Subject: 48 V battery banks for off-grid houses and telecom sites

We equip solar-powered houses and small telecom stations, and need a 48 V bank of vented tubular lead-acid cells (the OPzS class). Expect 2,000 banks a year.

The bank should give at least 1,200 Ah over 100 hours and carry 100 A continuously. It stands indoors at -20 to 55 °C. It must fit a floor area of 2.0 by 1.5 m and stay under 900 mm high. Nothing we lift into place may weigh more than 90 kg filled. Our racks take cells to DIN 40736-1, with a footprint of 210 by 233 mm.

We join cells with pairs of flexible cables. Their lugs have 8.4 mm holes for M8 screws, tightened to 20 Nm. Tubular plates grow with age, so allow 5 mm of growth without a cracked or leaking cell. Every empty cell must hold 0.2 bar for one minute before filling.

Our chargers put back about 15 Ah a day more than is drawn, yet we want to add water no more than once a year. The acid level must be readable without opening a cell. The filler must open by hand, without tools, and pass a 20 mm hydrometer. We also need to put a 6 mm probe into the cell with the filler closed. A spark outside must not light the gas inside.

We mould, cast, press, machine and assemble in house. Our suppliers cover sheet metal, extrusion, rubber, textiles, ceramics, filters and standard hardware. Our site is not yet cleared to handle lead or its compounds, so the first issue must be one we can build dry, to prove tools, fits and tightness. Tell us plainly which targets that issue cannot reach.

## Design

**What the brief fixes**

A lead-acid cell gives 2 V, so 48 V needs 24 in series. The rack sets each footprint at 210 × 233 mm. Paired cables ask for two poles of each polarity, so each pole carries 50 A.

Water is the hidden load. Overcharge of 15 Ah a day is 5,475 Ah a year. At 0.336 g/Ah that splits 1.84 litres of water in each cell.

The site may not handle lead. I therefore shape the cell for lead and issue it first in materials the site can work, as a dry build. That issue stores no charge.

**Choices sized at the limits**

| Question | Taken | Alternative | Why it loses |
|---|---|---|---|
| Unit to lift | single 2 V cell, about 80 kg in lead (estimate) | 12 V block of six | 6 × 80 = 480 kg, against 90 |
| Floor plan | four rows of six | two rows of twelve | 11 × 220 + 210 = 2,630 mm, against 2,000 |
| Positive plates | nine, about 1,370 Ah (estimate) | eight | 1,370 × 8/9 = 1,218 Ah, with almost nothing left for ageing |
| Pole in lid | slides in a rubber seal | fixed in the lid | 5 mm of growth bends a 3.5 mm deck over 23 mm: 3 × 3.5 × 5/23² = 10% strain |
| Gas outlet | catalyst plug | plain vent | 1.18 litres between the level marks last 234 days |
| Filler lock | quarter-turn bayonet | screw thread | gasket squeeze would depend on the hand |

The cells stand 220 mm apart along a row, which leaves 10 mm between lids. Rows are 340 mm apart, each shifted 140 mm. The bank covers 1,730 × 1,253 mm.

**Plates that cannot touch or share a ledge**

Nine tubular positives stand between ten negatives at 21 mm pitch. Each positive has 18 tubes of 8.2 mm bore. The nine plates hold 9 × 0.33 = 2.97 litres of active mass. At an assumed 3.7 kg/l that is 11 kg, and 1,370 Ah needs 1,370 × 4.46 g = 6.1 kg of lead dioxide. The required use is 56%, to be tested in a lead cell.

The spines are 3.7 mm across, the thinnest our die fills over this length. A 3.2 mm spine would leave 6% more room for active mass. Current is no problem: 100/(9 × 18) = 0.62 A in 11.3 mm².

A ribbed sleeve closes round each positive, which also covers its side edges. Negatives stand on two floor ribs at 68 mm from the centre, positives on two at 24 mm. Shed material falls into a space at least 24.5 mm deep, and no rib joins unlike plates. A packer at each end fills the room left by the container's draft.

**A clear box for acid and the leak test**

The wall is 6.5 mm SAN. At 0.2 bar, over a clear span of 217 mm, bending gives 0.5 × 0.02 × 217²/6.5² = 11 MPa. A 4 mm wall would see about 31 MPa. Draft of 0.55° frees the long core. Marks at 590 and 620 mm show the acid level; the strap tops are at 541 mm.

**Poles that may rise**

Lugs and poles join in solid straps 16 mm thick. Each 28 mm pole holds a brass M8 insert. At the weakest section, a groove outside the insert's bore, the pole is 26 mm outside and 18.25 mm inside. If it carried the whole 20 Nm, shear would be 7.7 MPa. Pure lead yields at only a few MPa in shear, so the lead issue needs a harder alloy for the pole, or a tool that holds the torque off it.

A smooth PP sleeve covers the pole's head. An O-ring of 31 × 5 mm seals it with 20% squeeze, and 21% after 5 mm of rise, as the sleeve widens downwards. The polarity ring is cemented over the well and keeps the seal in.

**Returning water and stopping a flame**

Gas rises through the plug base to a catalyst inside a porous tube. Steam condenses on the housing wall and runs back down the dished base. To reach a year, the plug must return at least (1.84 − 1.18)/1.84 = 36% of the water.

Surplus gas leaves through a porous frit, whose rim is swaged into the housing so that no gap leads round it. The cap is welded on six ribs only, which leaves a 0.8 mm outlet under its rim.

The bayonet squeezes a 5 mm sponge gasket to 3.5 mm. A skirt stops 0.4 mm above the neck, so a push on the plug cannot lift the gasket. The open neck is 24.6 mm wide. A separate 8 mm port takes the probe.

**Materials and processes for 48,000 cells a year**

| Piece | Material in this issue | Process and what it asks |
|---|---|---|
| Container, packer | SAN | injection moulding; draft, even walls |
| Lid, polarity rings | ABS | injection moulding; bayonet stops in the line of draw |
| Spine grid | zinc | pressure die casting; parting in the plate's plane |
| Negative grid | zinc | book-mould casting; drafted wires |
| Negative paste | cement | spread, struck off, cured |
| Straps | zinc | milled from bar, as our dies cast walls only to 6 mm |
| Poles | zinc | sawn and turned, for the same reason |
| Separator | rubber | ribbed sleeve cut to length; one section |
| Bottom bar | PP | injection moulding; cored sections |
| Plug base, housing, cap | impact-modified PP | injection moulding; cored sections |
| Pole sleeve | PP | moulded over the pole; no seam across the seal band |
| Pole insert | brass | turned, tapped, knurled |
| Service plug | TPE | injection moulding |
| Plug gasket | EPDM sponge | die cut |
| Catalyst tube, stoppers, frit | alumina | extruded or pressed, then fired |

Bought in: polyester gauntlets, O-rings, catalyst rods and carbon absorber tubes.

**Building from the plates outwards**

1. Cast and paste the negatives. Push gauntlets on the spines, fill them (with sand in this issue), snap on the bottom bars and add the sleeves.
2. Stack the plates in a jig, then join straps and sleeved poles to the lugs.
3. Add the packers and lower the group onto the ribs.
4. Glue on the lid. Fit seals, rings and service plug, then blank off the neck and leak-test.
5. Build the catalyst plug and turn it in. Set the cells in rows.

**Check against the brief**

| Target | Verdict |
|---|---|
| 48 V, 1,200 Ah | Missed in this issue: zinc, cement, sand and solid rubber make no cell. About 1,370 Ah in lead, to be tested |
| 100 A | Missed in this issue. In lead, about 10,000 × 24 × 0.31 mΩ = 74 W lost, to be tested |
| 2.0 × 1.5 m, 900 mm high | Met by the cells: 1.73 × 1.25 m, 814 mm; a rack under them may add up to 86 mm |
| 210 × 233 mm footprint | Met as drawn: the lid, the widest part, is 210 × 233 mm |
| 90 kg a cell | To be tested; about 80 kg in lead by estimate |
| M8, 20 Nm | M8 met; 20 Nm missed in this issue, as the zinc strap seams do not hold the poles; to be tested in lead, with the harder pole alloy or the tool that holds the torque |
| 5 mm growth | Seal travel met on size, 17 mm against 5; tightness in service to be tested |
| 0.2 bar | To be tested, with lid, glue and seals |
| Water once a year | To be tested in a lead cell |
| Level readable | Met at the front; rear rows are read through a 107 mm gap, to be tried on site |
| Filler by hand, 20 mm hydrometer | Opening met at 24.6 mm; turning effort to be tested |
| 6 mm probe | Met, 8 mm port |
| Outside spark | To be tested with the cell closed; missed while the filler or probe port is open, as the gas then bypasses the frit. Both openings need tubes that dip below the 590 mm mark, and the gas needs its own way to the plug through a second frit, fixed in the lid. Sizes have to be worked out, and tried on a gassing cell with sparks, for back pressure (40 mm of acid at 1.24 kg/l, or 5 mbar, brings it from the upper mark out of an open probe port) and for returned water, which may float in the filler's tube and falsify the hydrometer |
| -20 to 55 °C | To be tested; plain PP may be brittle in a cold knock, and a crack would let gas past the frit. Base, housing and cap are therefore of an impact-modified PP, to be proved by knocks at -20 °C; it may cloud the clear housing, through which nothing has to be read. In lead, 1,200 Ah use up 1,200 × 3.66 g = 4.4 kg of the 6.8 kg of sulphuric acid in 17 litres; what is left, at about 14%, freezes well above -20 °C. Drawing the full 1,200 Ah at -20 °C is therefore missed, and a discharge limit for the cold has to be worked out and put to you |

**Never fill this issue with acid.** Zinc dissolves in it and gives off hydrogen. The strap seams are shaped for lead burning, which zinc does not take, so they prove fit only. Pressing on a bottom bar takes 3 to 3.7 kN by estimate, close to what lead spines bear. The barbs' and stubs' oversize must therefore be worked out afresh before the bar is released for lead.

I have not yet put the dip tubes or the lid's frit into the model that follows. The tubes and frit hold up its release, as they change the lid's mould; their trial on a gassing cell and the plug's cold knocks hold up only cells that will be filled.

design.py (build123d, millimetres) builds the pieces and their assembly, and ends with product, the parts list, where each made piece names the folder of its shop programs. Its other words: bodies: what moves as one, the first standing still; joins: how the copies of a body hold; joints: a tree, each at 0 in the pose drawn; after: joints that move first; holds_by: the pair that keeps a setting, or hand, or load; flexible: thin and springy; stops: copies that meet at the end of a range; order: each copy with the way it comes from, and how far; show: about six seconds of the product at work; comes_out: pulls right out; yearly: how many are made in a year; spec: the ratings, loads, sizes and flows of such a product; turn: leaves its place by turning; tools: tool points with their payload; fills: oil, gas, sand, potting or vacuum in a vessel, not drawn.

FILE: design.py
"""48 V bank of 24 flooded tubular lead-acid cells (9 OPzS, 1370 Ah), each with a recombination plug."""
from functools import cache
from itertools import cycle
from math import radians, tan

from build123d import *


# Bank: the cells stand loose on the floor, poles open, each row set back and to the left by an even step
# Cable connectors, two at each of 23 joints, and a fuse switch go on the poles on site
COLUMNS, ROWS = 6, 4
CELL_PITCH, ROW_PITCH, ROW_SHIFT = 220, 340, -140
DRAFT = 0.55
SLOPE = tan(radians(DRAFT))

# Container; its foot stands on a floor or on rack rails to DIN 40736-1
BOX_W, BOX_D, BOX_H, BOX_R = 207, 230, 640, 10
BOX_WALL = 6.5
DIMPLE_D, DIMPLE_H, SCAR_D = 40, 2, 4.5  # keeps the sprue's scar off the floor
TONGUE_T, TONGUE_H, TONGUE_LEAD = 3.5, 15, 1
NEGATIVE_RIB_X, POSITIVE_RIB_X, RIB_T, RIB_TOP = 68, 24, 3, 33  # each polarity stands on two ribs of its own
LEVELS, MARK_L, MARK_W, MARK_DEEP = (590, 620), 85, 1.5, 0.3  # lowest and highest acid level

# Lid
LID_W, LID_D, LID_H, LID_R, LID_EDGE, LID_WALL = 210, 233, 20, 9.5, 4, 3.5
LID_TOP = BOX_H + LID_H
GLUE_GAP, LIP_T, LIP_H = 0.7, 2.4, 10  # the groove is filled with polyurethane
POLE_X, POLE_Y = 55, 55
WELL_D, WELL_DEEP, WELL_HOLE, WELL_WALL, WELL_LEAD = 40.2, 13, 33, 2.6, 0.8
NECK_D, NECK_H, NECK_DRAFT = 46, 13, 6
KEY_PLAY, KEY_LEAD, STOP_L, STOP_T, STOP_H = 0.3, 1, 6.5, 3.5, 4.5
DETENT_W, DETENT_H = 1.8, 0.3
PORT_AT, PORT_D, PORT_L = (-85, -88), 8, 9

# Plate group: ten negatives, nine tubular positives in separator sleeves, a packer at each end
POSITIVES, PLATE_PITCH = 9, 21
PLATE_W, PLATE_H = 174, 458
TOP_BAR_H, TOP_BAR_RISE = 8, 6
LUG_X, LUG_W, LUG_H = 25, 22, 508
NEG_T, FRAME_W, FOOT_W, FOOT_H, GRID_DRAFT = 5, 4, 16, 10, 5
WINDOW_W, WINDOW_H, WINDOW_Z = PLATE_W - 2 * FRAME_W, PLATE_H - TOP_BAR_H - FOOT_H - FRAME_W, FOOT_H + FRAME_W
WIRE_W, WIRES, WIRE_PITCH, PASTE_SINK = 2.5, 43, 10, 0.2
STAYS, STAY_W, STAY_PITCH = 3, 3.5, 42  # upright wires of the mesh
TUBES, TUBE_PITCH, TUBE_D, TUBE_BORE = 18, 9.7, 9, 8.2
SIDES = 8  # round tubes, spines and stubs are eight-sided here, sized across flats
SPINE_D = 3.7
SPINE_BAR_T, SHOULDER_L, CONE_L, GATE_PAD = 6, 12, 10, (13, 5)
FINS, FIN_PITCH, FIN_SPAN, FIN_L, FIN_T = 8, 54, 8, 16, 1.2
TIP_Z, TIP_D, TIP_L, TIP_BARB, BARB_L = 8, 1.4, 4, 0.1, 0.4
BAR_T, STUB_H, STUB_LEAD, FUNNEL_D, FUNNEL_L, POCKET_D = 3, 8, 2, 6, 3, 4.6
POCKET_Z = TIP_Z + TIP_L + 0.2
FIN_Z = FOOT_H + STUB_H + FIN_L / 2 * (1 - FUNNEL_D / FIN_SPAN)  # the lowest fins stand in the bottom bar's funnels
TUBE_STRETCH = 0.3  # of the cloth, over shoulders and stubs
TUBE_L = PLATE_H - TOP_BAR_H - FOOT_H
SEP_W, SEP_H = 181, 480
SEP_WEB, SEP_RIB_W, SEP_LOW_RIB = 0.6, 1.2, 0.7
STACK_T = POSITIVES * PLATE_PITCH + NEG_T
PACKER_T, PACKER_RIB, PACKER_LIP, PACKER_PLAY = 3, 2, 3, 0.4

# Straps and poles
STRAP_L, STRAP_W, STRAP_T = 206, 65, 16
SLOT_PLAY, HOLE_PLAY = 0.4, 0.25  # round lugs, poles and inserts; the melt fills it
STRAP_IN = LUG_X - LUG_W / 2
STRAP_Z = RIB_TOP + LUG_H - STRAP_T
POLE_Z = 654  # the middle of the insert, and the origin of pole and sleeve
POLE_D, POLE_TOP, POLE_FOOT, POLE_EDGE = 28, 12, STRAP_Z - POLE_Z, 1
GROOVE_ZS, GROOVE_W, GROOVE_DEEP = (-18, -8, 2), 4, 1  # labyrinth under the sleeve
SLEEVE_D, SLEEVE_TOP, SLEEVE_L = 32.4, 15, 38
SLEEVE_EDGE = 2
INSERT_D, THREAD_D, INSERT_CHAMFER = 18, 8, 0.5  # pole face for a lug M8, tightened to 20 Nm
INSERT_L, INSERT_LEAD, THREAD_L, TAP_DRILL, DRILL_L = 32, 2, 18, 6.8, 23
SEAL_BORE, SEAL_CORD = 31, 5
RING_D, RING_T = 53, 2
RING_SPIGOT, RING_PLAY = 6.5, 0.15  # keeps the seal in its well

# Service plug
BUNG_D, BUNG_T, KNOB_D, KNOB_H = 15, 3, 8, 12
BUNG_STEM, BUNG_BEAD, BUNG_BARB, BUNG_TIP = 7.9, 8.5, 8.6, 3  # the bead seals in the port, the barb catches under it

# Recombination plug, on a quarter-turn bayonet of 24 mm
GASKET_D, GASKET_T, GASKET_SQUEEZE = 36, 5, 1.5  # sponge, so that a hand turns the plug
BASE_Z = LID_TOP + NECK_H + GASKET_T - GASKET_SQUEEZE
SPIGOT_D, SPIGOT_L, SPIGOT_LEAD, BASE_BORE = 24, 13.5, 0.8, 20
EAR_REACH, EAR_W, EAR_T, EAR_RAMP = 15, 10, 4.5, 2
EAR_Z = GASKET_SQUEEZE - GASKET_T - LID_WALL
FLANGE_D, FLANGE_H, STEM_D, DISH_D, DISH_Z, DISH_H = 40, 4.5, 25, 52, 21.5, 27.5
SKIRT_T, SKIRT_GAP = 1.4, 0.4  # meets the neck before a push on the plug can lift the gasket
GUSSET_T, GUSSET_OUT, LEDGE_Z = 1.5, 2.5, 24.5
SEAT_Z, SEAT_T, JAW_W, JAW_T, JAW_TOP, JAW_DRAFT, BARB = 22.5, 1.6, 8, 1.3, 34.5, 3, 0.45
HOUSING_D, HOUSING_H, HOUSING_WALL = 48, 97, 2
HOUSING_Z = BASE_Z + LEDGE_Z
GUIDES, GUIDE_T, GUIDE_Z, GUIDE_PLAY, HEAD_PLAY = 6, 0.9, 48, 0.7, 1  # ribs round and over the cartridge's head
COLLAR_D, COLLAR_H, VENT_D = 40.6, 7, 6
FRIT_D, FRIT_T, FRIT_PLAY, SWAGE_LAP, SWAGE_T = 35, 5, 0.4, 2, 1
FRIT_Z = HOUSING_H + COLLAR_H - FRIT_T
CAP_D, CAP_H, CAP_R = 47, 15, 4
CAP_WALL, CAP_GAP, CAP_RIBS, CAP_RIB_W = 2.2, 0.8, 6, 1.6
CORE_D, CORE_L = 16, 62
CATALYST_L = 46  # hangs from the upper stopper; its lowest 30 are coated, so the heat stays in the tube's middle
CORE_BORE, STOPPER_D, STOPPER_T, STOPPER_L, CATALYST_D = 11, 17.2, 4, 4, 5
ABSORBER_D, ABSORBER_BORE, ABSORBER_L = 10.5, 5.5, CORE_L - 2 * STOPPER_L
THROAT_Z, JAW_Z, CATCH_Z = DISH_Z - 1, DISH_Z - 4, SEAT_Z + STOPPER_T + 0.25

ON_FLOOR = (Align.CENTER, Align.CENTER, Align.MIN)
HANGING = (Align.CENTER, Align.CENTER, Align.MAX)
POLES = [(x, y) for x in (-POLE_X, POLE_X) for y in (-POLE_Y, POLE_Y)]  # two negative, then two positive
NEGATIVE_YS = [(k - POSITIVES / 2) * PLATE_PITCH for k in range(POSITIVES + 1)]
POSITIVE_YS = [y + PLATE_PITCH / 2 for y in NEGATIVE_YS[:-1]]
TUBE_XS = [(k - (TUBES - 1) / 2) * TUBE_PITCH for k in range(TUBES)]


def wall_inset(z):
    """How far the container's inner face lies, at this height, within its outline at the lid."""
    return BOX_WALL + (BOX_H - z) * SLOPE


def make_container():
    rim, step = BOX_H + TONGUE_H, BOX_WALL - TONGUE_T
    with BuildPart() as room:
        with BuildSketch(Plane.XY.offset(rim).rotated((180, 0, 0))):
            Rectangle(BOX_W - 2 * wall_inset(rim), BOX_D - 2 * wall_inset(rim))
        extrude(amount=rim - BOX_WALL, taper=DRAFT)
        fillet(room.edges().sort_by(Axis.Z)[:8], BOX_R - BOX_WALL)
        with Locations((0, 0, BOX_WALL)):
            Cone(DIMPLE_D / 2, DIMPLE_D / 4, DIMPLE_H, align=ON_FLOOR, mode=Mode.SUBTRACT)
    with BuildPart() as box:
        with BuildSketch(Plane.XY.offset(BOX_H).rotated((180, 0, 0))):
            Rectangle(BOX_W, BOX_D)
        extrude(amount=BOX_H, taper=DRAFT)
        fillet(box.edges().sort_by(Axis.Z)[:8], BOX_R)
        Cone(DIMPLE_D / 2, DIMPLE_D / 4, DIMPLE_H, align=ON_FLOOR, mode=Mode.SUBTRACT)
        with Locations((0, 0, DIMPLE_H)):  # the sprue is drilled off
            Cone(SCAR_D / 2, 0, SCAR_D / 2 / tan(radians(59)), align=ON_FLOOR, mode=Mode.SUBTRACT)
        with BuildSketch(Plane.XY.offset(BOX_H)):
            RectangleRounded(BOX_W - 2 * step, BOX_D - 2 * step, BOX_R - step)
        extrude(amount=TONGUE_H, taper=DRAFT)
        add(room.part, mode=Mode.SUBTRACT)
        chamfer(box.edges().group_by(Axis.Z)[-1], TONGUE_LEAD)
        with BuildSketch(Plane.XY.offset(BOX_WALL)):
            with Locations(*[(side * x, 0) for x in (NEGATIVE_RIB_X, POSITIVE_RIB_X) for side in (-1, 1)]):
                Rectangle(RIB_T, BOX_D - 2 * wall_inset(RIB_TOP) + 2)
        extrude(amount=RIB_TOP - BOX_WALL, taper=DRAFT)
        with Locations(*[(0, (BOX_H - z) * SLOPE - BOX_D / 2, z) for z in LEVELS]):
            Box(MARK_L, 2 * MARK_DEEP, MARK_W, mode=Mode.SUBTRACT)
    return box.part


def make_lid():
    under, deck = LID_H - LID_WALL, LID_H + NECK_H - LID_WALL
    with BuildPart() as lid:
        with BuildSketch():
            RectangleRounded(LID_W, LID_D, LID_R)
        extrude(amount=LID_H, taper=1)
        fillet(lid.edges().group_by(Axis.Z)[-1], LID_EDGE)
        # The container's tongue is glued between skirt and lip
        inset = BOX_WALL - TONGUE_T - GLUE_GAP
        with BuildSketch():
            RectangleRounded(BOX_W - 2 * inset, BOX_D - 2 * inset, BOX_R - inset)
        extrude(amount=under, taper=DRAFT, mode=Mode.SUBTRACT)
        inset = BOX_WALL + GLUE_GAP
        with BuildSketch(Plane.XY.offset(under)):
            RectangleRounded(BOX_W - 2 * inset, BOX_D - 2 * inset, BOX_R - inset)
        extrude(amount=-LIP_H, taper=DRAFT)
        with BuildSketch(Plane.XY.offset(under - LIP_H)):
            RectangleRounded(BOX_W - 2 * (inset + LIP_T), BOX_D - 2 * (inset + LIP_T), 1.5)
        extrude(amount=LIP_H, taper=DRAFT, mode=Mode.SUBTRACT)
        # Wells for the pole seals
        with BuildSketch(Plane.XY.offset(under)):
            with Locations(*POLES):
                Circle(WELL_D / 2 + WELL_WALL)
        extrude(amount=-(WELL_DEEP + WELL_WALL - LID_WALL), taper=1)
        with Locations(*[(x, y, LID_H) for x, y in POLES]):
            Cone(WELL_D / 2 - WELL_DEEP * SLOPE, WELL_D / 2, WELL_DEEP, align=HANGING, mode=Mode.SUBTRACT)
            CounterSinkHole(WELL_HOLE / 2, WELL_D / 2 + WELL_LEAD, counter_sink_angle=60)
        # Service port
        with BuildSketch(Plane.XY.offset(under)):
            with Locations(PORT_AT):
                Circle(PORT_D / 2 + 2)
        extrude(amount=-(PORT_L - LID_WALL), taper=1)
        with Locations((*PORT_AT, LID_H)):
            Hole(PORT_D / 2)
        # Filler neck with the bayonet's keyhole, and stops at both ends of the quarter turn
        with Locations((0, 0, LID_H)):
            Cone(NECK_D / 2, NECK_D / 2 - NECK_H * tan(radians(NECK_DRAFT)), NECK_H, align=ON_FLOOR)
        chamfer(lid.edges().group_by(Axis.Z)[-1], 1)
        with BuildSketch(Plane.XY.offset(under)):
            Circle(NECK_D / 2 - LID_WALL)
        extrude(amount=NECK_H, taper=NECK_DRAFT, mode=Mode.SUBTRACT)
        with BuildSketch(Plane.XY.offset(deck)):
            with PolarLocations(0, 2):
                with Locations((SPIGOT_D / 2, -EAR_W / 2)):
                    Rectangle(STOP_L, STOP_T, align=(Align.MIN, Align.MAX))
                with Locations((EAR_W / 2 + KEY_PLAY + 0.1, -SPIGOT_D / 2)):
                    Rectangle(STOP_T, STOP_L, align=(Align.MIN, Align.MAX))
        extrude(amount=-STOP_H, taper=DRAFT)
        for turn in (0, 180):  # a detent behind each locked ear, which rides over it as the gasket gives
            with BuildSketch(Plane.YZ.rotated((0, 0, turn))):
                with Locations(((EAR_W + DETENT_W) / 2, deck - DETENT_H / 2)):
                    Trapezoid(DETENT_W, DETENT_H, 30, rotation=180)
            extrude(amount=EAR_REACH)
        with BuildSketch(Plane.XY.offset(deck)) as keyhole:
            Circle(EAR_REACH + KEY_PLAY)
            Rectangle(EAR_W + 2 * KEY_PLAY, NECK_D, mode=Mode.INTERSECT)
            Circle(SPIGOT_D / 2 + KEY_PLAY)
        extrude(amount=LID_WALL, taper=-1, mode=Mode.SUBTRACT)
        extrude(keyhole.sketch, -DETENT_H, mode=Mode.SUBTRACT)
        with Locations((0, 0, LID_H + NECK_H)):
            Cone(SPIGOT_D / 2, SPIGOT_D / 2 + KEY_PLAY + KEY_LEAD, 2 * KEY_LEAD, align=HANGING, mode=Mode.SUBTRACT)
    return lid.part


def top_bar_outline(side):
    """Top bar and lug of a plate; side is -1 for negative, 1 for positive."""
    left, right, neck = side * LUG_X - LUG_W / 2, side * LUG_X + LUG_W / 2, PLATE_H + TOP_BAR_RISE
    return [(PLATE_W / 2, PLATE_H), (right, neck), (right, LUG_H), (left, LUG_H), (left, neck), (-PLATE_W / 2, PLATE_H)]


@cache
def make_negative_grid():
    middle = WINDOW_Z + WINDOW_H / 2
    with BuildPart() as grid:
        with BuildSketch(Plane.XZ):
            Polygon((-PLATE_W / 2, FOOT_H), (PLATE_W / 2, FOOT_H), *top_bar_outline(-1), align=None)
            with Locations((-NEGATIVE_RIB_X, FOOT_H / 2), (NEGATIVE_RIB_X, FOOT_H / 2)):
                Rectangle(FOOT_W, FOOT_H)
            with Locations((0, middle)):
                Rectangle(WINDOW_W, WINDOW_H, mode=Mode.SUBTRACT)
        extrude(amount=NEG_T / 2, both=True)
        # Level wires in the front half and upright ones in the back half, so that the paste keys through
        with BuildSketch(Plane.YZ.offset(-WINDOW_W / 2)):
            with Locations((-NEG_T / 4, middle)), GridLocations(0, WIRE_PITCH, 1, WIRES):
                Trapezoid(WIRE_W, NEG_T / 2, 90 - GRID_DRAFT, rotation=90)
        extrude(amount=WINDOW_W)
        with BuildSketch(Plane.XY.offset(WINDOW_Z)):
            with Locations((0, NEG_T / 4)), GridLocations(STAY_PITCH, 0, STAYS, 1):
                Trapezoid(STAY_W, NEG_T / 2, 90 - GRID_DRAFT)
        extrude(amount=WINDOW_H)
    return grid.part


def make_negative_paste():
    with BuildPart() as paste:
        with Locations((0, 0, WINDOW_Z)):
            Box(WINDOW_W, NEG_T - 2 * PASTE_SINK, WINDOW_H, align=ON_FLOOR)
        add(make_negative_grid(), mode=Mode.SUBTRACT)
    return paste.part


def tube_section(across):
    with BuildSketch() as section:
        RegularPolygon(across / 2, SIDES, major_radius=False, rotation=180 / SIDES)
    return section.sketch


def stepped_rod(*steps):
    """A rod along Z through these pairs of height and size."""
    return loft([Pos(Z=z) * tube_section(across) for z, across in steps], ruled=True, mode=Mode.PRIVATE)


def make_spine_grid():
    top, shoulder, neck, barb = PLATE_H - TOP_BAR_H, TUBE_BORE + TUBE_STRETCH, TIP_Z + TIP_L, SPINE_D + 2 * TIP_BARB
    with BuildPart() as spine:  # its pointed tip is barbed, and catches in the bottom bar, which is pushed on warm
        add(stepped_rod((TIP_Z, TIP_D), (neck - BARB_L, barb), (neck - 0.1, barb), (neck, SPINE_D),
                        (top - SHOULDER_L - CONE_L, SPINE_D), (top - SHOULDER_L, shoulder), (top, shoulder)))
        for k in range(FINS):  # fins, crosswise in turn, centre the spine in its tube
            with BuildSketch(Plane.XZ if k % 2 else Plane.YZ), Locations((0, FIN_Z + k * FIN_PITCH)):
                Polygon((FIN_SPAN / 2, 0), (0, FIN_L / 2), (-FIN_SPAN / 2, 0), (0, -FIN_L / 2), align=None)
        extrude(amount=FIN_T / 2, both=True)
    with BuildPart() as grid:
        with BuildSketch(Plane.XZ):
            Polygon((-PLATE_W / 2, top), (PLATE_W / 2, top), *top_bar_outline(1), align=None)
        extrude(amount=SPINE_BAR_T / 2, both=True)
        with Locations((0, 0, top + TOP_BAR_H / 2)):
            Box(GATE_PAD[0], shoulder / 2, GATE_PAD[1], align=(Align.CENTER, Align.MIN, Align.CENTER))
        with Locations(*[(x, 0) for x in TUBE_XS]):
            add(spine.part)
    return grid.part


def make_gauntlet():
    with BuildPart() as gauntlet:
        with BuildSketch():
            Rectangle(2 * TUBE_XS[-1], TUBE_D - TUBE_BORE)
            with GridLocations(TUBE_PITCH, 0, TUBES, 1):
                add(tube_section(TUBE_D))
                add(tube_section(TUBE_BORE), mode=Mode.SUBTRACT)
        extrude(amount=TUBE_L)
    return gauntlet.part


def make_bottom_bar():
    plug, top = TUBE_BORE + TUBE_STRETCH, FOOT_H + STUB_H
    stub = stepped_rod((FOOT_H, plug), (top - STUB_LEAD, plug - 2 * STUB_H * SLOPE), (top, FUNNEL_D + 1.4))
    funnel = stepped_rod((POCKET_Z, SPINE_D), (top - FUNNEL_L, SPINE_D), (top, FUNNEL_D))
    pocket = stepped_rod((0, POCKET_D + 2 * POCKET_Z * SLOPE), (POCKET_Z, POCKET_D))  # takes the barb
    with BuildPart() as bar:  # two feet lift the tubes off the ribs
        with BuildSketch(Plane.XY.offset(FOOT_H)):
            Rectangle(PLATE_W, TUBE_D)
        extrude(amount=-BAR_T, taper=1)
        with BuildSketch(Plane.XY.offset(FOOT_H)):
            with GridLocations(2 * POSITIVE_RIB_X, 0, 2, 1):
                Rectangle(TUBE_PITCH, TUBE_D)
        extrude(amount=-FOOT_H, taper=1)
        with Locations(*[(x, 0) for x in TUBE_XS]):
            add(stub)
            add([funnel, pocket], mode=Mode.SUBTRACT)
    return bar.part


def make_separator():
    gap = PLATE_PITCH - NEG_T
    with BuildPart() as separator:  # a sleeve round the positive plate; the straps keep it from rising more than 12
        with BuildSketch():
            Rectangle(SEP_W, gap - 2 * SEP_LOW_RIB)
            Rectangle(SEP_W - 2 * SEP_WEB, gap - 2 * (SEP_LOW_RIB + SEP_WEB), mode=Mode.SUBTRACT)
            Rectangle(SEP_W, SEP_RIB_W)  # edge ribs keep the others on the crests of the tubes
            with GridLocations(TUBE_PITCH, 0, TUBES, 1):
                Rectangle(SEP_RIB_W, gap)
            Rectangle(PLATE_W + 2 * TUBE_STRETCH, TUBE_D + TUBE_STRETCH, mode=Mode.SUBTRACT)
        extrude(amount=SEP_H)
    return separator.part


def make_packer():
    foot, head = (BOX_W / 2 - wall_inset(RIB_TOP + z) - PACKER_PLAY for z in (0, PLATE_H))
    wall = Plane((0, (BOX_D - STACK_T) / 2 - wall_inset(RIB_TOP), 0), z_dir=(0, -1, SLOPE))
    with BuildPart() as packer:  # a clear frame on each end plate, which fills the container's draft
        with BuildSketch(Plane.XZ):
            Polygon((-foot, 0), (foot, 0), (head, PLATE_H), (-head, PLATE_H), align=None)
            with Locations((0, WINDOW_Z + WINDOW_H / 2)):
                Rectangle(WINDOW_W, WINDOW_H, mode=Mode.SUBTRACT)
        extrude(amount=-PACKER_T)
        with BuildSketch(Plane.XZ.offset(-PACKER_T)):  # two wedge ribs bear on the wall
            with Locations((0, WINDOW_Z + WINDOW_H / 2)), GridLocations(PLATE_W - FRAME_W, 0, 2, 1):
                Rectangle(PACKER_RIB, WINDOW_H)
        extrude(amount=-3 * PACKER_T, taper=DRAFT)
        split(bisect_by=wall)
        with BuildSketch(Plane.XZ):  # lips take the plate's sides and its lower edge
            with Locations((0, WINDOW_Z + WINDOW_H / 2)), GridLocations(PLATE_W + 2 * PACKER_PLAY + PACKER_RIB, 0, 2, 1):
                Rectangle(PACKER_RIB, WINDOW_H)
            with Locations((0, FOOT_H - PACKER_RIB / 2 - 0.1)):
                Rectangle(2 * POSITIVE_RIB_X, PACKER_RIB)
        extrude(amount=PACKER_LIP, taper=GRID_DRAFT)
    return packer.part


def make_insert():
    with BuildPart() as insert:  # the knurl that keys it in the pole is drawn plain
        Cylinder(INSERT_D / 2, INSERT_L)
        chamfer(insert.edges().group_by(Axis.Z)[0], INSERT_LEAD)
        chamfer(insert.edges().group_by(Axis.Z)[-1], INSERT_CHAMFER)
        with Locations((0, 0, INSERT_L / 2)):
            CounterSinkHole(THREAD_D / 2, THREAD_D / 2 + INSERT_CHAMFER, THREAD_L, 90)
            Hole(TAP_DRILL / 2, DRILL_L)
    return insert.part


def make_pole():
    with BuildPart() as pole:  # solid; dies cast walls to 6 only, so it is turned from bar and its insert sweated in
        with Locations((0, 0, POLE_TOP)):
            Cylinder(POLE_D / 2, POLE_TOP - POLE_FOOT, align=HANGING)
            chamfer(pole.edges().group_by(Axis.Z)[-1], POLE_EDGE)
            Hole((INSERT_D + HOLE_PLAY) / 2, POLE_TOP + INSERT_L / 2)
        with BuildSketch(Plane.XZ):
            with Locations(*[(POLE_D / 2, z) for z in GROOVE_ZS]):
                Rectangle(2 * GROOVE_DEEP, GROOVE_W)
        revolve(mode=Mode.SUBTRACT)
    return pole.part


def make_sleeve():
    with BuildPart() as sleeve:
        with Locations((0, 0, SLEEVE_TOP)):
            Cone(SLEEVE_D / 2, SLEEVE_D / 2 - SLEEVE_L * SLOPE, SLEEVE_L, align=HANGING)
        chamfer(sleeve.edges().group_by(Axis.Z)[-1], SLEEVE_EDGE)
        add(make_pole(), mode=Mode.SUBTRACT)
        with Locations((0, 0, POLE_TOP)):
            Cylinder((INSERT_D + HOLE_PLAY) / 2, SLEEVE_L, align=HANGING, mode=Mode.SUBTRACT)
        Hole(INSERT_D / 2)
    return sleeve.part


def make_strap(side, ys, lug_t):
    slot = lug_t + SLOT_PLAY
    with BuildPart() as strap:  # a solid comb; dies cast walls to 6 only, so it is cut from bar
        with BuildSketch():
            with Locations((side * (STRAP_IN + STRAP_W / 2), 0)):
                Rectangle(STRAP_W, STRAP_L)
            with Locations(*[(side * LUG_X, y) for y in ys]):
                SlotCenterToCenter(LUG_W, slot, mode=Mode.SUBTRACT)
        extrude(amount=STRAP_T)
        with Locations((side * POLE_X, -POLE_Y), (side * POLE_X, POLE_Y)):
            Hole((POLE_D + HOLE_PLAY) / 2)
    return strap.part


def make_negative_strap():
    return make_strap(-1, NEGATIVE_YS, NEG_T)


def make_positive_strap():
    return make_strap(1, POSITIVE_YS, SPINE_BAR_T)


def make_pole_seal():
    with BuildPart() as seal:  # drawn unsqueezed; the sleeve can creep 17 up through it as the plates grow
        Torus((SEAL_BORE + SEAL_CORD) / 2, SEAL_CORD / 2)
    return seal.part


def make_polarity_ring():
    spigot = WELL_D / 2 - RING_PLAY
    with BuildPart() as ring:
        with BuildSketch(Plane.XZ):
            Polygon((WELL_HOLE / 2, -RING_SPIGOT), (spigot - RING_SPIGOT * SLOPE, -RING_SPIGOT), (spigot, 0),
                    (RING_D / 2, 0), (RING_D / 2 - 0.1, RING_T), (WELL_HOLE / 2 - 0.1, RING_T), align=None)
        revolve()
    return ring.part


def make_service_plug():
    stem, knob, top, tip, bead = BUNG_STEM / 2, KNOB_D / 2, BUNG_T + KNOB_H, -PORT_L - BUNG_TIP, -PORT_L / 2
    with BuildPart() as plug:
        with BuildSketch(Plane.XZ):
            Polygon((0, top - 3), (knob - 2.5, top - 3), (knob - 2, tip), (stem - 1, tip), (BUNG_BARB / 2, -PORT_L - 0.5), (stem, -PORT_L - 0.2),
                    (stem, bead - 1), (BUNG_BEAD / 2, bead), (stem, bead + 1), (stem, 0), (BUNG_D / 2, 0), (BUNG_D / 2 - 0.1, BUNG_T),
                    (knob, BUNG_T), (knob - 0.5, top - 1.5), (knob - 1.8, top), (0, top), align=None)
        revolve()
    return plug.part


def make_gasket():
    with BuildPart() as gasket:  # drawn unsqueezed
        Cylinder(GASKET_D / 2, GASKET_T, align=ON_FLOOR)
        Hole(SPIGOT_D / 2)
    return gasket.part


def make_plug_base():
    bore, spigot, flange, jaw = BASE_BORE / 2, SPIGOT_D / 2, FLANGE_D / 2, STOPPER_D / 2 + 0.2
    with BuildPart() as ear:  # its ramp draws the plug down on the gasket
        with BuildSketch(Plane.YZ.offset(bore + 0.4)):
            Polygon((0.1 - EAR_W / 2, EAR_Z - EAR_T), (EAR_W / 2 - 0.1, EAR_Z - EAR_T), (EAR_W / 2, EAR_Z), (-0.5, EAR_Z),
                    (-EAR_W / 2, EAR_Z - EAR_RAMP), align=None)
        extrude(amount=EAR_REACH - bore)
        with BuildSketch(Plane.XY.offset(EAR_Z + 1)):  # its end is round, and turns clear of the keyhole's
            Circle(EAR_REACH)
        extrude(amount=-SPIGOT_L, taper=2, mode=Mode.INTERSECT)
    with BuildPart() as skirt:  # round the gasket, open over the ears
        with BuildSketch():
            Circle(flange - 0.1)
            Circle(flange - 0.1 - SKIRT_T, mode=Mode.SUBTRACT)
            Rectangle(FLANGE_D, EAR_W + 2, mode=Mode.SUBTRACT)
        extrude(amount=SKIRT_GAP + GASKET_SQUEEZE - GASKET_T, taper=1)
    with BuildPart() as retainer:  # a jaw that snaps over the cartridge's foot, and a seat rib a quarter turn from it
        with BuildSketch(Plane.XZ):
            Polygon((jaw + 0.1, JAW_Z), (bore + 0.8, JAW_Z), (jaw + JAW_T, DISH_Z), (jaw + JAW_T - 0.2, JAW_TOP), (jaw, JAW_TOP),
                    (STOPPER_D / 2 - BARB, CATCH_Z + 1), (STOPPER_D / 2 - BARB, CATCH_Z), (jaw, CATCH_Z), align=None)
        extrude(amount=JAW_W / 2, both=True)
        with BuildSketch(Plane.XY.offset(JAW_Z)):
            Rectangle(DISH_D, JAW_W)
        extrude(amount=JAW_TOP, taper=JAW_DRAFT, mode=Mode.INTERSECT)
        with BuildSketch(Plane.YZ):
            Polygon((jaw - 3, SEAT_Z), (jaw - 2.9, JAW_Z), (bore + 1, JAW_Z), (bore + 4, THROAT_Z), (jaw + JAW_T, JAW_TOP),
                    (jaw + 0.2, JAW_TOP), (jaw, SEAT_Z), align=None)
        extrude(amount=SEAT_T / 2, both=True)
        with BuildSketch(Plane.XY.offset(JAW_Z)):
            Rectangle(DISH_D, JAW_W)
            Rectangle(SEAT_T, DISH_D)
        extrude(amount=JAW_TOP, taper=DRAFT, mode=Mode.INTERSECT)
    with BuildPart() as base:
        with BuildSketch(Plane.XZ):
            Polygon((bore + 0.35, -SPIGOT_L), (spigot - 0.15 - SPIGOT_LEAD, -SPIGOT_L),
                    (spigot - 0.15, 2 * SPIGOT_LEAD - SPIGOT_L), (spigot, 0), (flange - 0.1, 0), (flange, FLANGE_H - 1),
                    (flange - 1.5, FLANGE_H), (STEM_D / 2, FLANGE_H + 1.5), (STEM_D / 2, DISH_Z - 3), (DISH_D / 2, DISH_Z),
                    (DISH_D / 2 - 0.1, DISH_H), (HOUSING_D / 2, DISH_H), (HOUSING_D / 2, LEDGE_Z), (HOUSING_D / 2 - HOUSING_WALL, LEDGE_Z),
                    (bore + 0.1, THROAT_Z), (bore, JAW_Z), align=None)
        revolve()
        with BuildSketch(Plane.XY.offset(FLANGE_H)):
            with PolarLocations(STEM_D / 2 + GUSSET_OUT / 2 - 0.5, 4):
                Rectangle(GUSSET_OUT + 1, GUSSET_T)
        extrude(amount=THROAT_Z - FLANGE_H)
        add(skirt.part)
        with PolarLocations(0, 2):
            add(ear.part)
            add(retainer.part)
    return base.part


def make_plug_housing():
    r, top_r, top = HOUSING_D / 2, HOUSING_D / 2 - HOUSING_H * SLOPE, HOUSING_H + COLLAR_H
    frit, collar = FRIT_D / 2, COLLAR_D / 2 - (COLLAR_H - 1) * SLOPE
    guide, head = STOPPER_D / 2 + GUIDE_PLAY, SEAT_Z - LEDGE_Z + CORE_L + 2 * STOPPER_T + HEAD_PLAY
    with BuildPart() as rib:  # stands clear of the warm cartridge, and catches it in a knock
        with BuildSketch(Plane.XZ):
            Polygon((r - HOUSING_WALL, GUIDE_Z), (r - HOUSING_WALL, HOUSING_H - 1), (guide - 3.3, HOUSING_H), (guide - 3, head),
                    (guide, head), (guide + 0.1, head - 5), (guide + 2, head - 9), align=None)
        extrude(amount=HOUSING_WALL, both=True)
        with BuildSketch(Plane.XY.offset(GUIDE_Z)):
            Rectangle(HOUSING_D, GUIDE_T)
        extrude(amount=HOUSING_H, taper=-DRAFT, mode=Mode.INTERSECT)
    with BuildPart() as housing:  # the roof slopes, so that drops run to the wall; the collar's lip is hot-swaged round and over the frit
        with BuildSketch(Plane.XZ):
            Polygon((r - HOUSING_WALL, 0), (r, 0), (top_r, HOUSING_H), (COLLAR_D / 2, HOUSING_H), (collar, top - 1), (collar - 0.5, top),
                    (frit + SWAGE_LAP, top), (frit + SWAGE_LAP - SWAGE_T, top + SWAGE_T), (frit - SWAGE_LAP, top + SWAGE_T),
                    (frit - SWAGE_LAP, top), (frit, top), (frit, top - FRIT_T / 2), (frit + FRIT_PLAY, FRIT_Z),
                    (frit - SWAGE_LAP, FRIT_Z), (frit - SWAGE_LAP - 1, FRIT_Z - 1),
                    (VENT_D / 2, FRIT_Z - 1), (VENT_D / 2, FRIT_Z - 2.6), (top_r - HOUSING_WALL, FRIT_Z - 4), align=None)
        revolve()
        with PolarLocations(0, GUIDES):
            add(rib.part)
    return housing.part


def make_plug_cap():
    bore, ceiling = CAP_D / 2 - CAP_WALL, CAP_H - CAP_WALL
    crest = COLLAR_D / 2 - (ceiling + CAP_GAP) * SLOPE
    with BuildPart() as cap:
        with BuildSketch():
            Circle(CAP_D / 2)
        extrude(amount=CAP_H, taper=1)
        fillet(cap.edges().group_by(Axis.Z)[-1], CAP_R)
        Cone(bore, bore - ceiling * SLOPE, ceiling, align=ON_FLOOR, mode=Mode.SUBTRACT)
        with BuildSketch(Plane.XY.offset(ceiling)):  # only these ribs are welded on; surplus gas leaves between them and under the rim
            with PolarLocations(crest, CAP_RIBS):
                Rectangle(CAP_WALL, CAP_RIB_W, align=(Align.MIN, Align.CENTER))
        extrude(amount=-ceiling - CAP_GAP, taper=DRAFT)
    return cap.part


def make_frit():
    with BuildPart() as frit:
        Cylinder(FRIT_D / 2, FRIT_T, align=ON_FLOOR)
    return frit.part


def make_catalyst_tube():
    with BuildPart() as tube:
        Cylinder(CORE_D / 2, CORE_L, align=ON_FLOOR)
        Hole(CORE_BORE / 2)
    return tube.part


def make_stopper():
    with BuildPart() as stopper:
        Cylinder(STOPPER_D / 2, STOPPER_T, align=HANGING)
        Cylinder(CORE_BORE / 2 - 0.2, STOPPER_L, align=ON_FLOOR)
        Cylinder(CATALYST_D / 2 + 0.2, STOPPER_L, align=ON_FLOOR, mode=Mode.SUBTRACT)
    return stopper.part


def make_absorber():
    with BuildPart() as absorber:  # takes stibine and acid mist out of the gas on its way to the catalyst
        Cylinder(ABSORBER_D / 2, ABSORBER_L, align=ON_FLOOR)
        Hole(ABSORBER_BORE / 2)
    return absorber.part


def make_catalyst():
    with BuildPart() as rod:
        Cylinder(CATALYST_D / 2, CATALYST_L, align=HANGING)
    return rod.part


CELLS = [Pos((column - (COLUMNS - 1) / 2) * CELL_PITCH + row * ROW_SHIFT, row * ROW_PITCH) for row in range(ROWS) for column in range(COLUMNS)]


def in_each_cell(piece, *places):
    return [cell * place * piece for cell in CELLS for place in places]


if __name__ == "__main__":
    negatives = [Pos(0, y, RIB_TOP) for y in NEGATIVE_YS]
    positives = [Pos(0, y, RIB_TOP) for y in POSITIVE_YS]
    ends = [Rot(Z=turn) * Pos(0, STACK_T / 2, RIB_TOP) for turn in (0, 180)]
    poles, wells = ([Pos(x, y, z) for x, y in POLES] for z in (POLE_Z, LID_TOP))
    core_z, ring = BASE_Z + SEAT_Z + STOPPER_T, make_polarity_ring()
    assembly = Compound(children=[
        *in_each_cell(make_container(), Pos()),  # Container
        *in_each_cell(make_lid(), Pos(Z=BOX_H)),  # Lid
        *in_each_cell(make_negative_grid(), *negatives),  # Negative grid
        *in_each_cell(make_negative_paste(), *negatives),  # Negative paste
        *in_each_cell(make_spine_grid(), *positives),  # Spine grid
        *in_each_cell(make_gauntlet(), *[p * Pos(Z=FOOT_H) for p in positives]),  # Gauntlet
        *in_each_cell(make_bottom_bar(), *positives),  # Bottom bar
        *in_each_cell(make_separator(), *positives),  # Separator
        *in_each_cell(make_packer(), *ends),  # Packer
        *in_each_cell(make_negative_strap(), Pos(Z=STRAP_Z)),  # Negative strap
        *in_each_cell(make_positive_strap(), Pos(Z=STRAP_Z)),  # Positive strap
        *in_each_cell(make_pole(), *poles),  # Pole
        *in_each_cell(make_insert(), *poles),  # Pole insert
        *in_each_cell(make_sleeve(), *poles),  # Pole sleeve
        *in_each_cell(make_pole_seal(), *[p * Pos(Z=SEAL_CORD / 2 - WELL_DEEP) for p in wells]),  # Pole seal
        *in_each_cell(ring, *wells[:2]),  # Blue ring
        *in_each_cell(ring, *wells[2:]),  # Red ring
        *in_each_cell(make_service_plug(), Pos(*PORT_AT, LID_TOP)),  # Service plug
        *in_each_cell(make_gasket(), Pos(Z=BASE_Z - GASKET_T)),  # Plug gasket
        *in_each_cell(make_plug_base(), Pos(Z=BASE_Z)),  # Plug base
        *in_each_cell(make_catalyst_tube(), Pos(Z=core_z)),  # Catalyst tube
        *in_each_cell(make_stopper(), Pos(Z=core_z), Pos(Z=core_z + CORE_L) * Rot(X=180)),  # Stopper
        *in_each_cell(make_catalyst(), Pos(Z=core_z + CORE_L)),  # Catalyst
        *in_each_cell(make_absorber(), Pos(Z=core_z + STOPPER_L)),  # Absorber
        *in_each_cell(make_plug_housing(), Pos(Z=HOUSING_Z)),  # Plug housing
        *in_each_cell(make_frit(), Pos(Z=HOUSING_Z + FRIT_Z)),  # Frit
        *in_each_cell(make_plug_cap(), Pos(Z=HOUSING_Z + HOUSING_H + CAP_GAP)),  # Plug cap
    ])

UP, DOWN = [0, 0, 1], [0, 0, -1]
PER_CELL = {"Negative grid": POSITIVES + 1, "Negative paste": POSITIVES + 1, "Spine grid": POSITIVES, "Gauntlet": POSITIVES,
            "Bottom bar": POSITIVES, "Separator": POSITIVES, "Packer": 2, "Pole": 4, "Pole insert": 4, "Pole sleeve": 4, "Pole seal": 4,
            "Blue ring": 2, "Red ring": 2, "Stopper": 2}


def copies(n, *pieces):
    """The names of these pieces' copies in cell n."""
    return [f"{piece}-{n * PER_CELL.get(piece, 1) + k + 1}" for piece in pieces for k in range(PER_CELL.get(piece, 1))]


def cell_joins(n):
    def each(piece, other, how):
        return [[a, b, how] for a, b in zip(copies(n, piece), cycle(copies(n, other)))]

    posts, (minus, plus) = copies(n, "Pole"), copies(n, "Negative strap", "Positive strap")
    return [
        *each("Negative paste", "Negative grid", "glue"),
        *each("Gauntlet", "Spine grid", "press"), *each("Bottom bar", "Spine grid", "snap"), *each("Gauntlet", "Bottom bar", "press"),
        *each("Pole", "Pole insert", "solder"), *each("Pole sleeve", "Pole", "overmould"), *each("Pole sleeve", "Pole insert", "overmould"),
        *[[minus, copy, "weld"] for copy in copies(n, "Negative grid") + posts[:2]],  # lead burning, through the strap's whole height
        *[[plus, copy, "weld"] for copy in copies(n, "Spine grid") + posts[2:]],
        *each("Negative grid", "Container", "rests"), *each("Bottom bar", "Container", "rests"),
        *each("Separator", "Container", "rests"),  # and is trapped between the plates
        *each("Lid", "Container", "glue"),
        *each("Blue ring", "Lid", "glue"), *each("Red ring", "Lid", "glue"),  # cemented, as they are the seals' glands too
        *each("Service plug", "Lid", "snap"), *each("Plug base", "Stopper", "snap"),
        *each("Stopper", "Catalyst tube", "glue"), [*copies(n, "Catalyst"), copies(n, "Stopper")[1], "glue"],  # ceramic cement
        *each("Stopper", "Absorber", "glue"),  # at both ends, so that no gas goes round it
        *each("Plug housing", "Frit", "stake"),  # the melt runs into the pores of its rim
        *each("Plug housing", "Plug base", "weld"), *each("Plug cap", "Plug housing", "weld"),  # drawn as after the melt
    ]


def cell_order(n):
    def put(piece, way=UP, travel=20):
        return {"put": copies(n, piece), "from": way, "travel": travel}

    def group(name, *steps):
        return {"group": f"{name} {n + 1}", "steps": list(steps)}

    def fit(name, travel):
        return {"put": [f"@{name} {n + 1}"], "from": UP, "travel": travel}

    foot, head, back, front = copies(n, "Stopper", "Packer")
    return [
        group("negatives", put("Negative grid"), {"put": copies(n, "Negative paste"), "in_place": "poured"}),  # spread and cured
        group("positives", put("Spine grid"), put("Gauntlet", DOWN, PLATE_H), put("Bottom bar", DOWN), put("Separator", DOWN, SEP_H)),
        group("poles", put("Pole"), put("Pole insert", UP, 40), put("Pole sleeve", UP, 45)),  # the sleeve is moulded where it sits
        # The plates are laid on each other in turn, in a jig that sets the poles and whose steel comb shields the separators
        group("plate group", fit("negatives", 20), fit("positives", LUG_H), put("Negative strap"), put("Positive strap"), fit("poles", 20),
              {"put": [back], "from": [0, 1, 0], "travel": 10}, {"put": [front], "from": [0, -1, 0], "travel": 10}),
        group("cartridge", {"put": [head]}, put("Catalyst", DOWN), put("Absorber", DOWN, CORE_L), put("Catalyst tube", DOWN, CORE_L),
              {"put": [foot], "from": DOWN, "travel": 10}),
        group("plug", put("Plug base"), put("Plug gasket", DOWN), fit("cartridge", 20), put("Plug housing", UP, 80), put("Frit"), put("Plug cap")),
        group("cell", put("Container"), fit("plate group", BOX_H), put("Lid", UP, 40), put("Pole seal", UP, 30), put("Blue ring"),
              put("Red ring"), put("Service plug"), {**fit("plug", 20), "turn": {"at": list(CELLS[n].position), "axis": UP, "angle": 90}}),
        fit("cell", 830),
    ]


EVERY_CELL, SERVICED = range(len(CELLS)), COLUMNS - 1  # all cells work alike; joints, mates and flow are given for the front right one


def in_serviced(y, z):
    return list((CELLS[SERVICED] * Pos(0, y, z)).position)


NECK = in_serviced(0, BASE_Z)
LEAD = {"material": "zinc", "finish": "#33363e plastic"}
CERAMIC = {"material": "ceramic Al2O3", "finish": "#e6a5a8 plastic"}  # a porous grade
GREEN, GREY = "#1fae82 plastic", "#dededc plastic"
product = {
    "name": "48 V OPzS lead-acid battery bank",
    "yearly": 2000,
    "pieces": {
        "Container": {"folder": "container", "material": "SAN", "finish": "clear"},
        "Lid": {"folder": "lid", "material": "ABS", "finish": GREY},
        "Negative grid": {"folder": "negative_grid", **LEAD},
        "Negative paste": {"folder": "negative_paste", "material": "cement", "finish": "#1f2434 plastic"},
        "Spine grid": {"folder": "spine_grid", **LEAD},
        "Gauntlet": {"bought": "woven polyester gauntlet, 18 tubes of 8.2", "material": "PET", "finish": "#241719 plastic", "flexible": True},
        "Bottom bar": {"folder": "bottom_bar", "material": "PP", "finish": "black plastic"},
        "Separator": {"folder": "separator", "material": "rubber", "finish": "#641f26 plastic"},
        "Packer": {"folder": "packer", "material": "SAN", "finish": "clear"},
        "Negative strap": {"folder": "negative_strap", **LEAD},
        "Positive strap": {"folder": "positive_strap", **LEAD},
        "Pole": {"folder": "pole", **LEAD},
        "Pole insert": {"folder": "pole_insert", "material": "brass C360", "finish": "brass"},
        "Pole sleeve": {"folder": "pole_sleeve", "material": "PP", "finish": GREY},
        "Pole seal": {"bought": f"ORING {SEAL_BORE}x{SEAL_CORD}", "material": "rubber EPDM", "finish": "black rubber"},
        "Blue ring": {"folder": "polarity_ring", "material": "ABS", "finish": "#2f62ad plastic"},
        "Red ring": {"folder": "polarity_ring", "material": "ABS", "finish": "#e0485c plastic"},
        "Service plug": {"folder": "service_plug", "material": "TPE", "finish": GREEN},
        "Plug gasket": {"folder": "plug_gasket", "material": "foam", "finish": "black rubber"},  # closed-cell EPDM sponge
        "Plug base": {"folder": "plug_base", "material": "PP", "finish": GREEN},
        "Catalyst tube": {"folder": "catalyst_tube", **CERAMIC},
        "Stopper": {"folder": "stopper", **CERAMIC},
        "Catalyst": {"bought": "palladium on alumina catalyst rod 5 x 46", "material": "ceramic Al2O3", "finish": "black plastic", "grams": 1.5},
        "Absorber": {"bought": "porous activated carbon tube 10.5 x 5.5 x 54", "material": "graphite", "finish": "black plastic", "grams": 2},
        "Plug housing": {"folder": "plug_housing", "material": "PP", "finish": "clear"},
        "Frit": {"folder": "frit", "material": "ceramic Al2O3", "finish": "white plastic"},  # a porous grade
        "Plug cap": {"folder": "plug_cap", "material": "PP", "finish": GREEN},
    },
    "bodies": {"bank": [], "gasket": copies(SERVICED, "Plug gasket"),
               "plug": copies(SERVICED, "Plug base", "Catalyst tube", "Stopper", "Catalyst", "Absorber", "Plug housing", "Frit", "Plug cap")},
    "joins": [join for n in EVERY_CELL for join in cell_joins(n)],
    # The plug sinks into its gasket as it turns over the detents
    "joints": [{"name": "lift", "type": "slide", "on": "bank", "moves": "gasket", "at": NECK, "axis": UP, "range": [0, 60],
                "after": {"twist.turn": 90}, "comes_out": True, "holds_by": "hand"},
               {"name": "twist", "type": "turn-slide", "on": "gasket", "moves": "plug", "at": NECK, "axis": UP,
                "range": {"turn": [0, 90], "slide": [-SKIRT_GAP, 0]}, "after": {"twist.slide": -DETENT_H},
                "holds_by": copies(SERVICED, "Plug gasket", "Plug base")}],
    "stops": [{"joint": joint, "at": at, "between": copies(SERVICED, "Plug base", "Lid")}
              for joint, at in (("twist.turn", 0), ("twist.turn", 90), ("twist.slide", 0))],
    "fills": [{"in": copy, "of": "electrolyte", "litres": 13} for n in EVERY_CELL for copy in copies(n, "Container")]  # and 4 in the pores
    + [{"in": copy, "of": "sand", "litres": 0.33} for n in EVERY_CELL for copy in copies(n, "Gauntlet")],
    "order": [step for n in EVERY_CELL for step in cell_order(n)],
    "show": [{"move": {"twist.slide": -DETENT_H}, "seconds": 0.2}, {"move": {"twist.turn": 90}, "seconds": 1.3},
             {"move": {"lift": 60}, "seconds": 1.5}, {"move": {"lift": 0}, "seconds": 1.5},
             {"move": {"twist.turn": 0}, "seconds": 1.3}, {"move": {"twist.slide": 0}, "seconds": 0.2}],
    # The ratings are those of lead cells once they are bolted in series; as drawn they are 24 open cells
    "spec": {"volts": 48, "amps": 100, "ka": 6.5, "watts_lost": 75, "cooling": "AN", "celsius": [-20, 55],
             "swap": {"pull": UP, "grip": copies(SERVICED, "Plug housing")[0], "release": "twist", "live": True, "tools": False},
             "mates": [[copy, "M8"] for copy in copies(SERVICED, "Pole insert")],
             # At the leak test's pressure, up to the frit and on from it; its pores are not drawn
             "flows": [{"of": "gas", "bar": 0.2, "in": in_serviced(0, BOX_H), "out": in_serviced(0, HOUSING_Z + FRIT_Z - 0.5), "bore": 4},
                       {"of": "gas", "bar": 0.2, "in": in_serviced(0, HOUSING_Z + FRIT_Z + FRIT_T + 2),
                        "out": in_serviced(CAP_D / 2 - 1, HOUSING_Z + HOUSING_H + CAP_GAP / 2), "bore": 4}]},
}
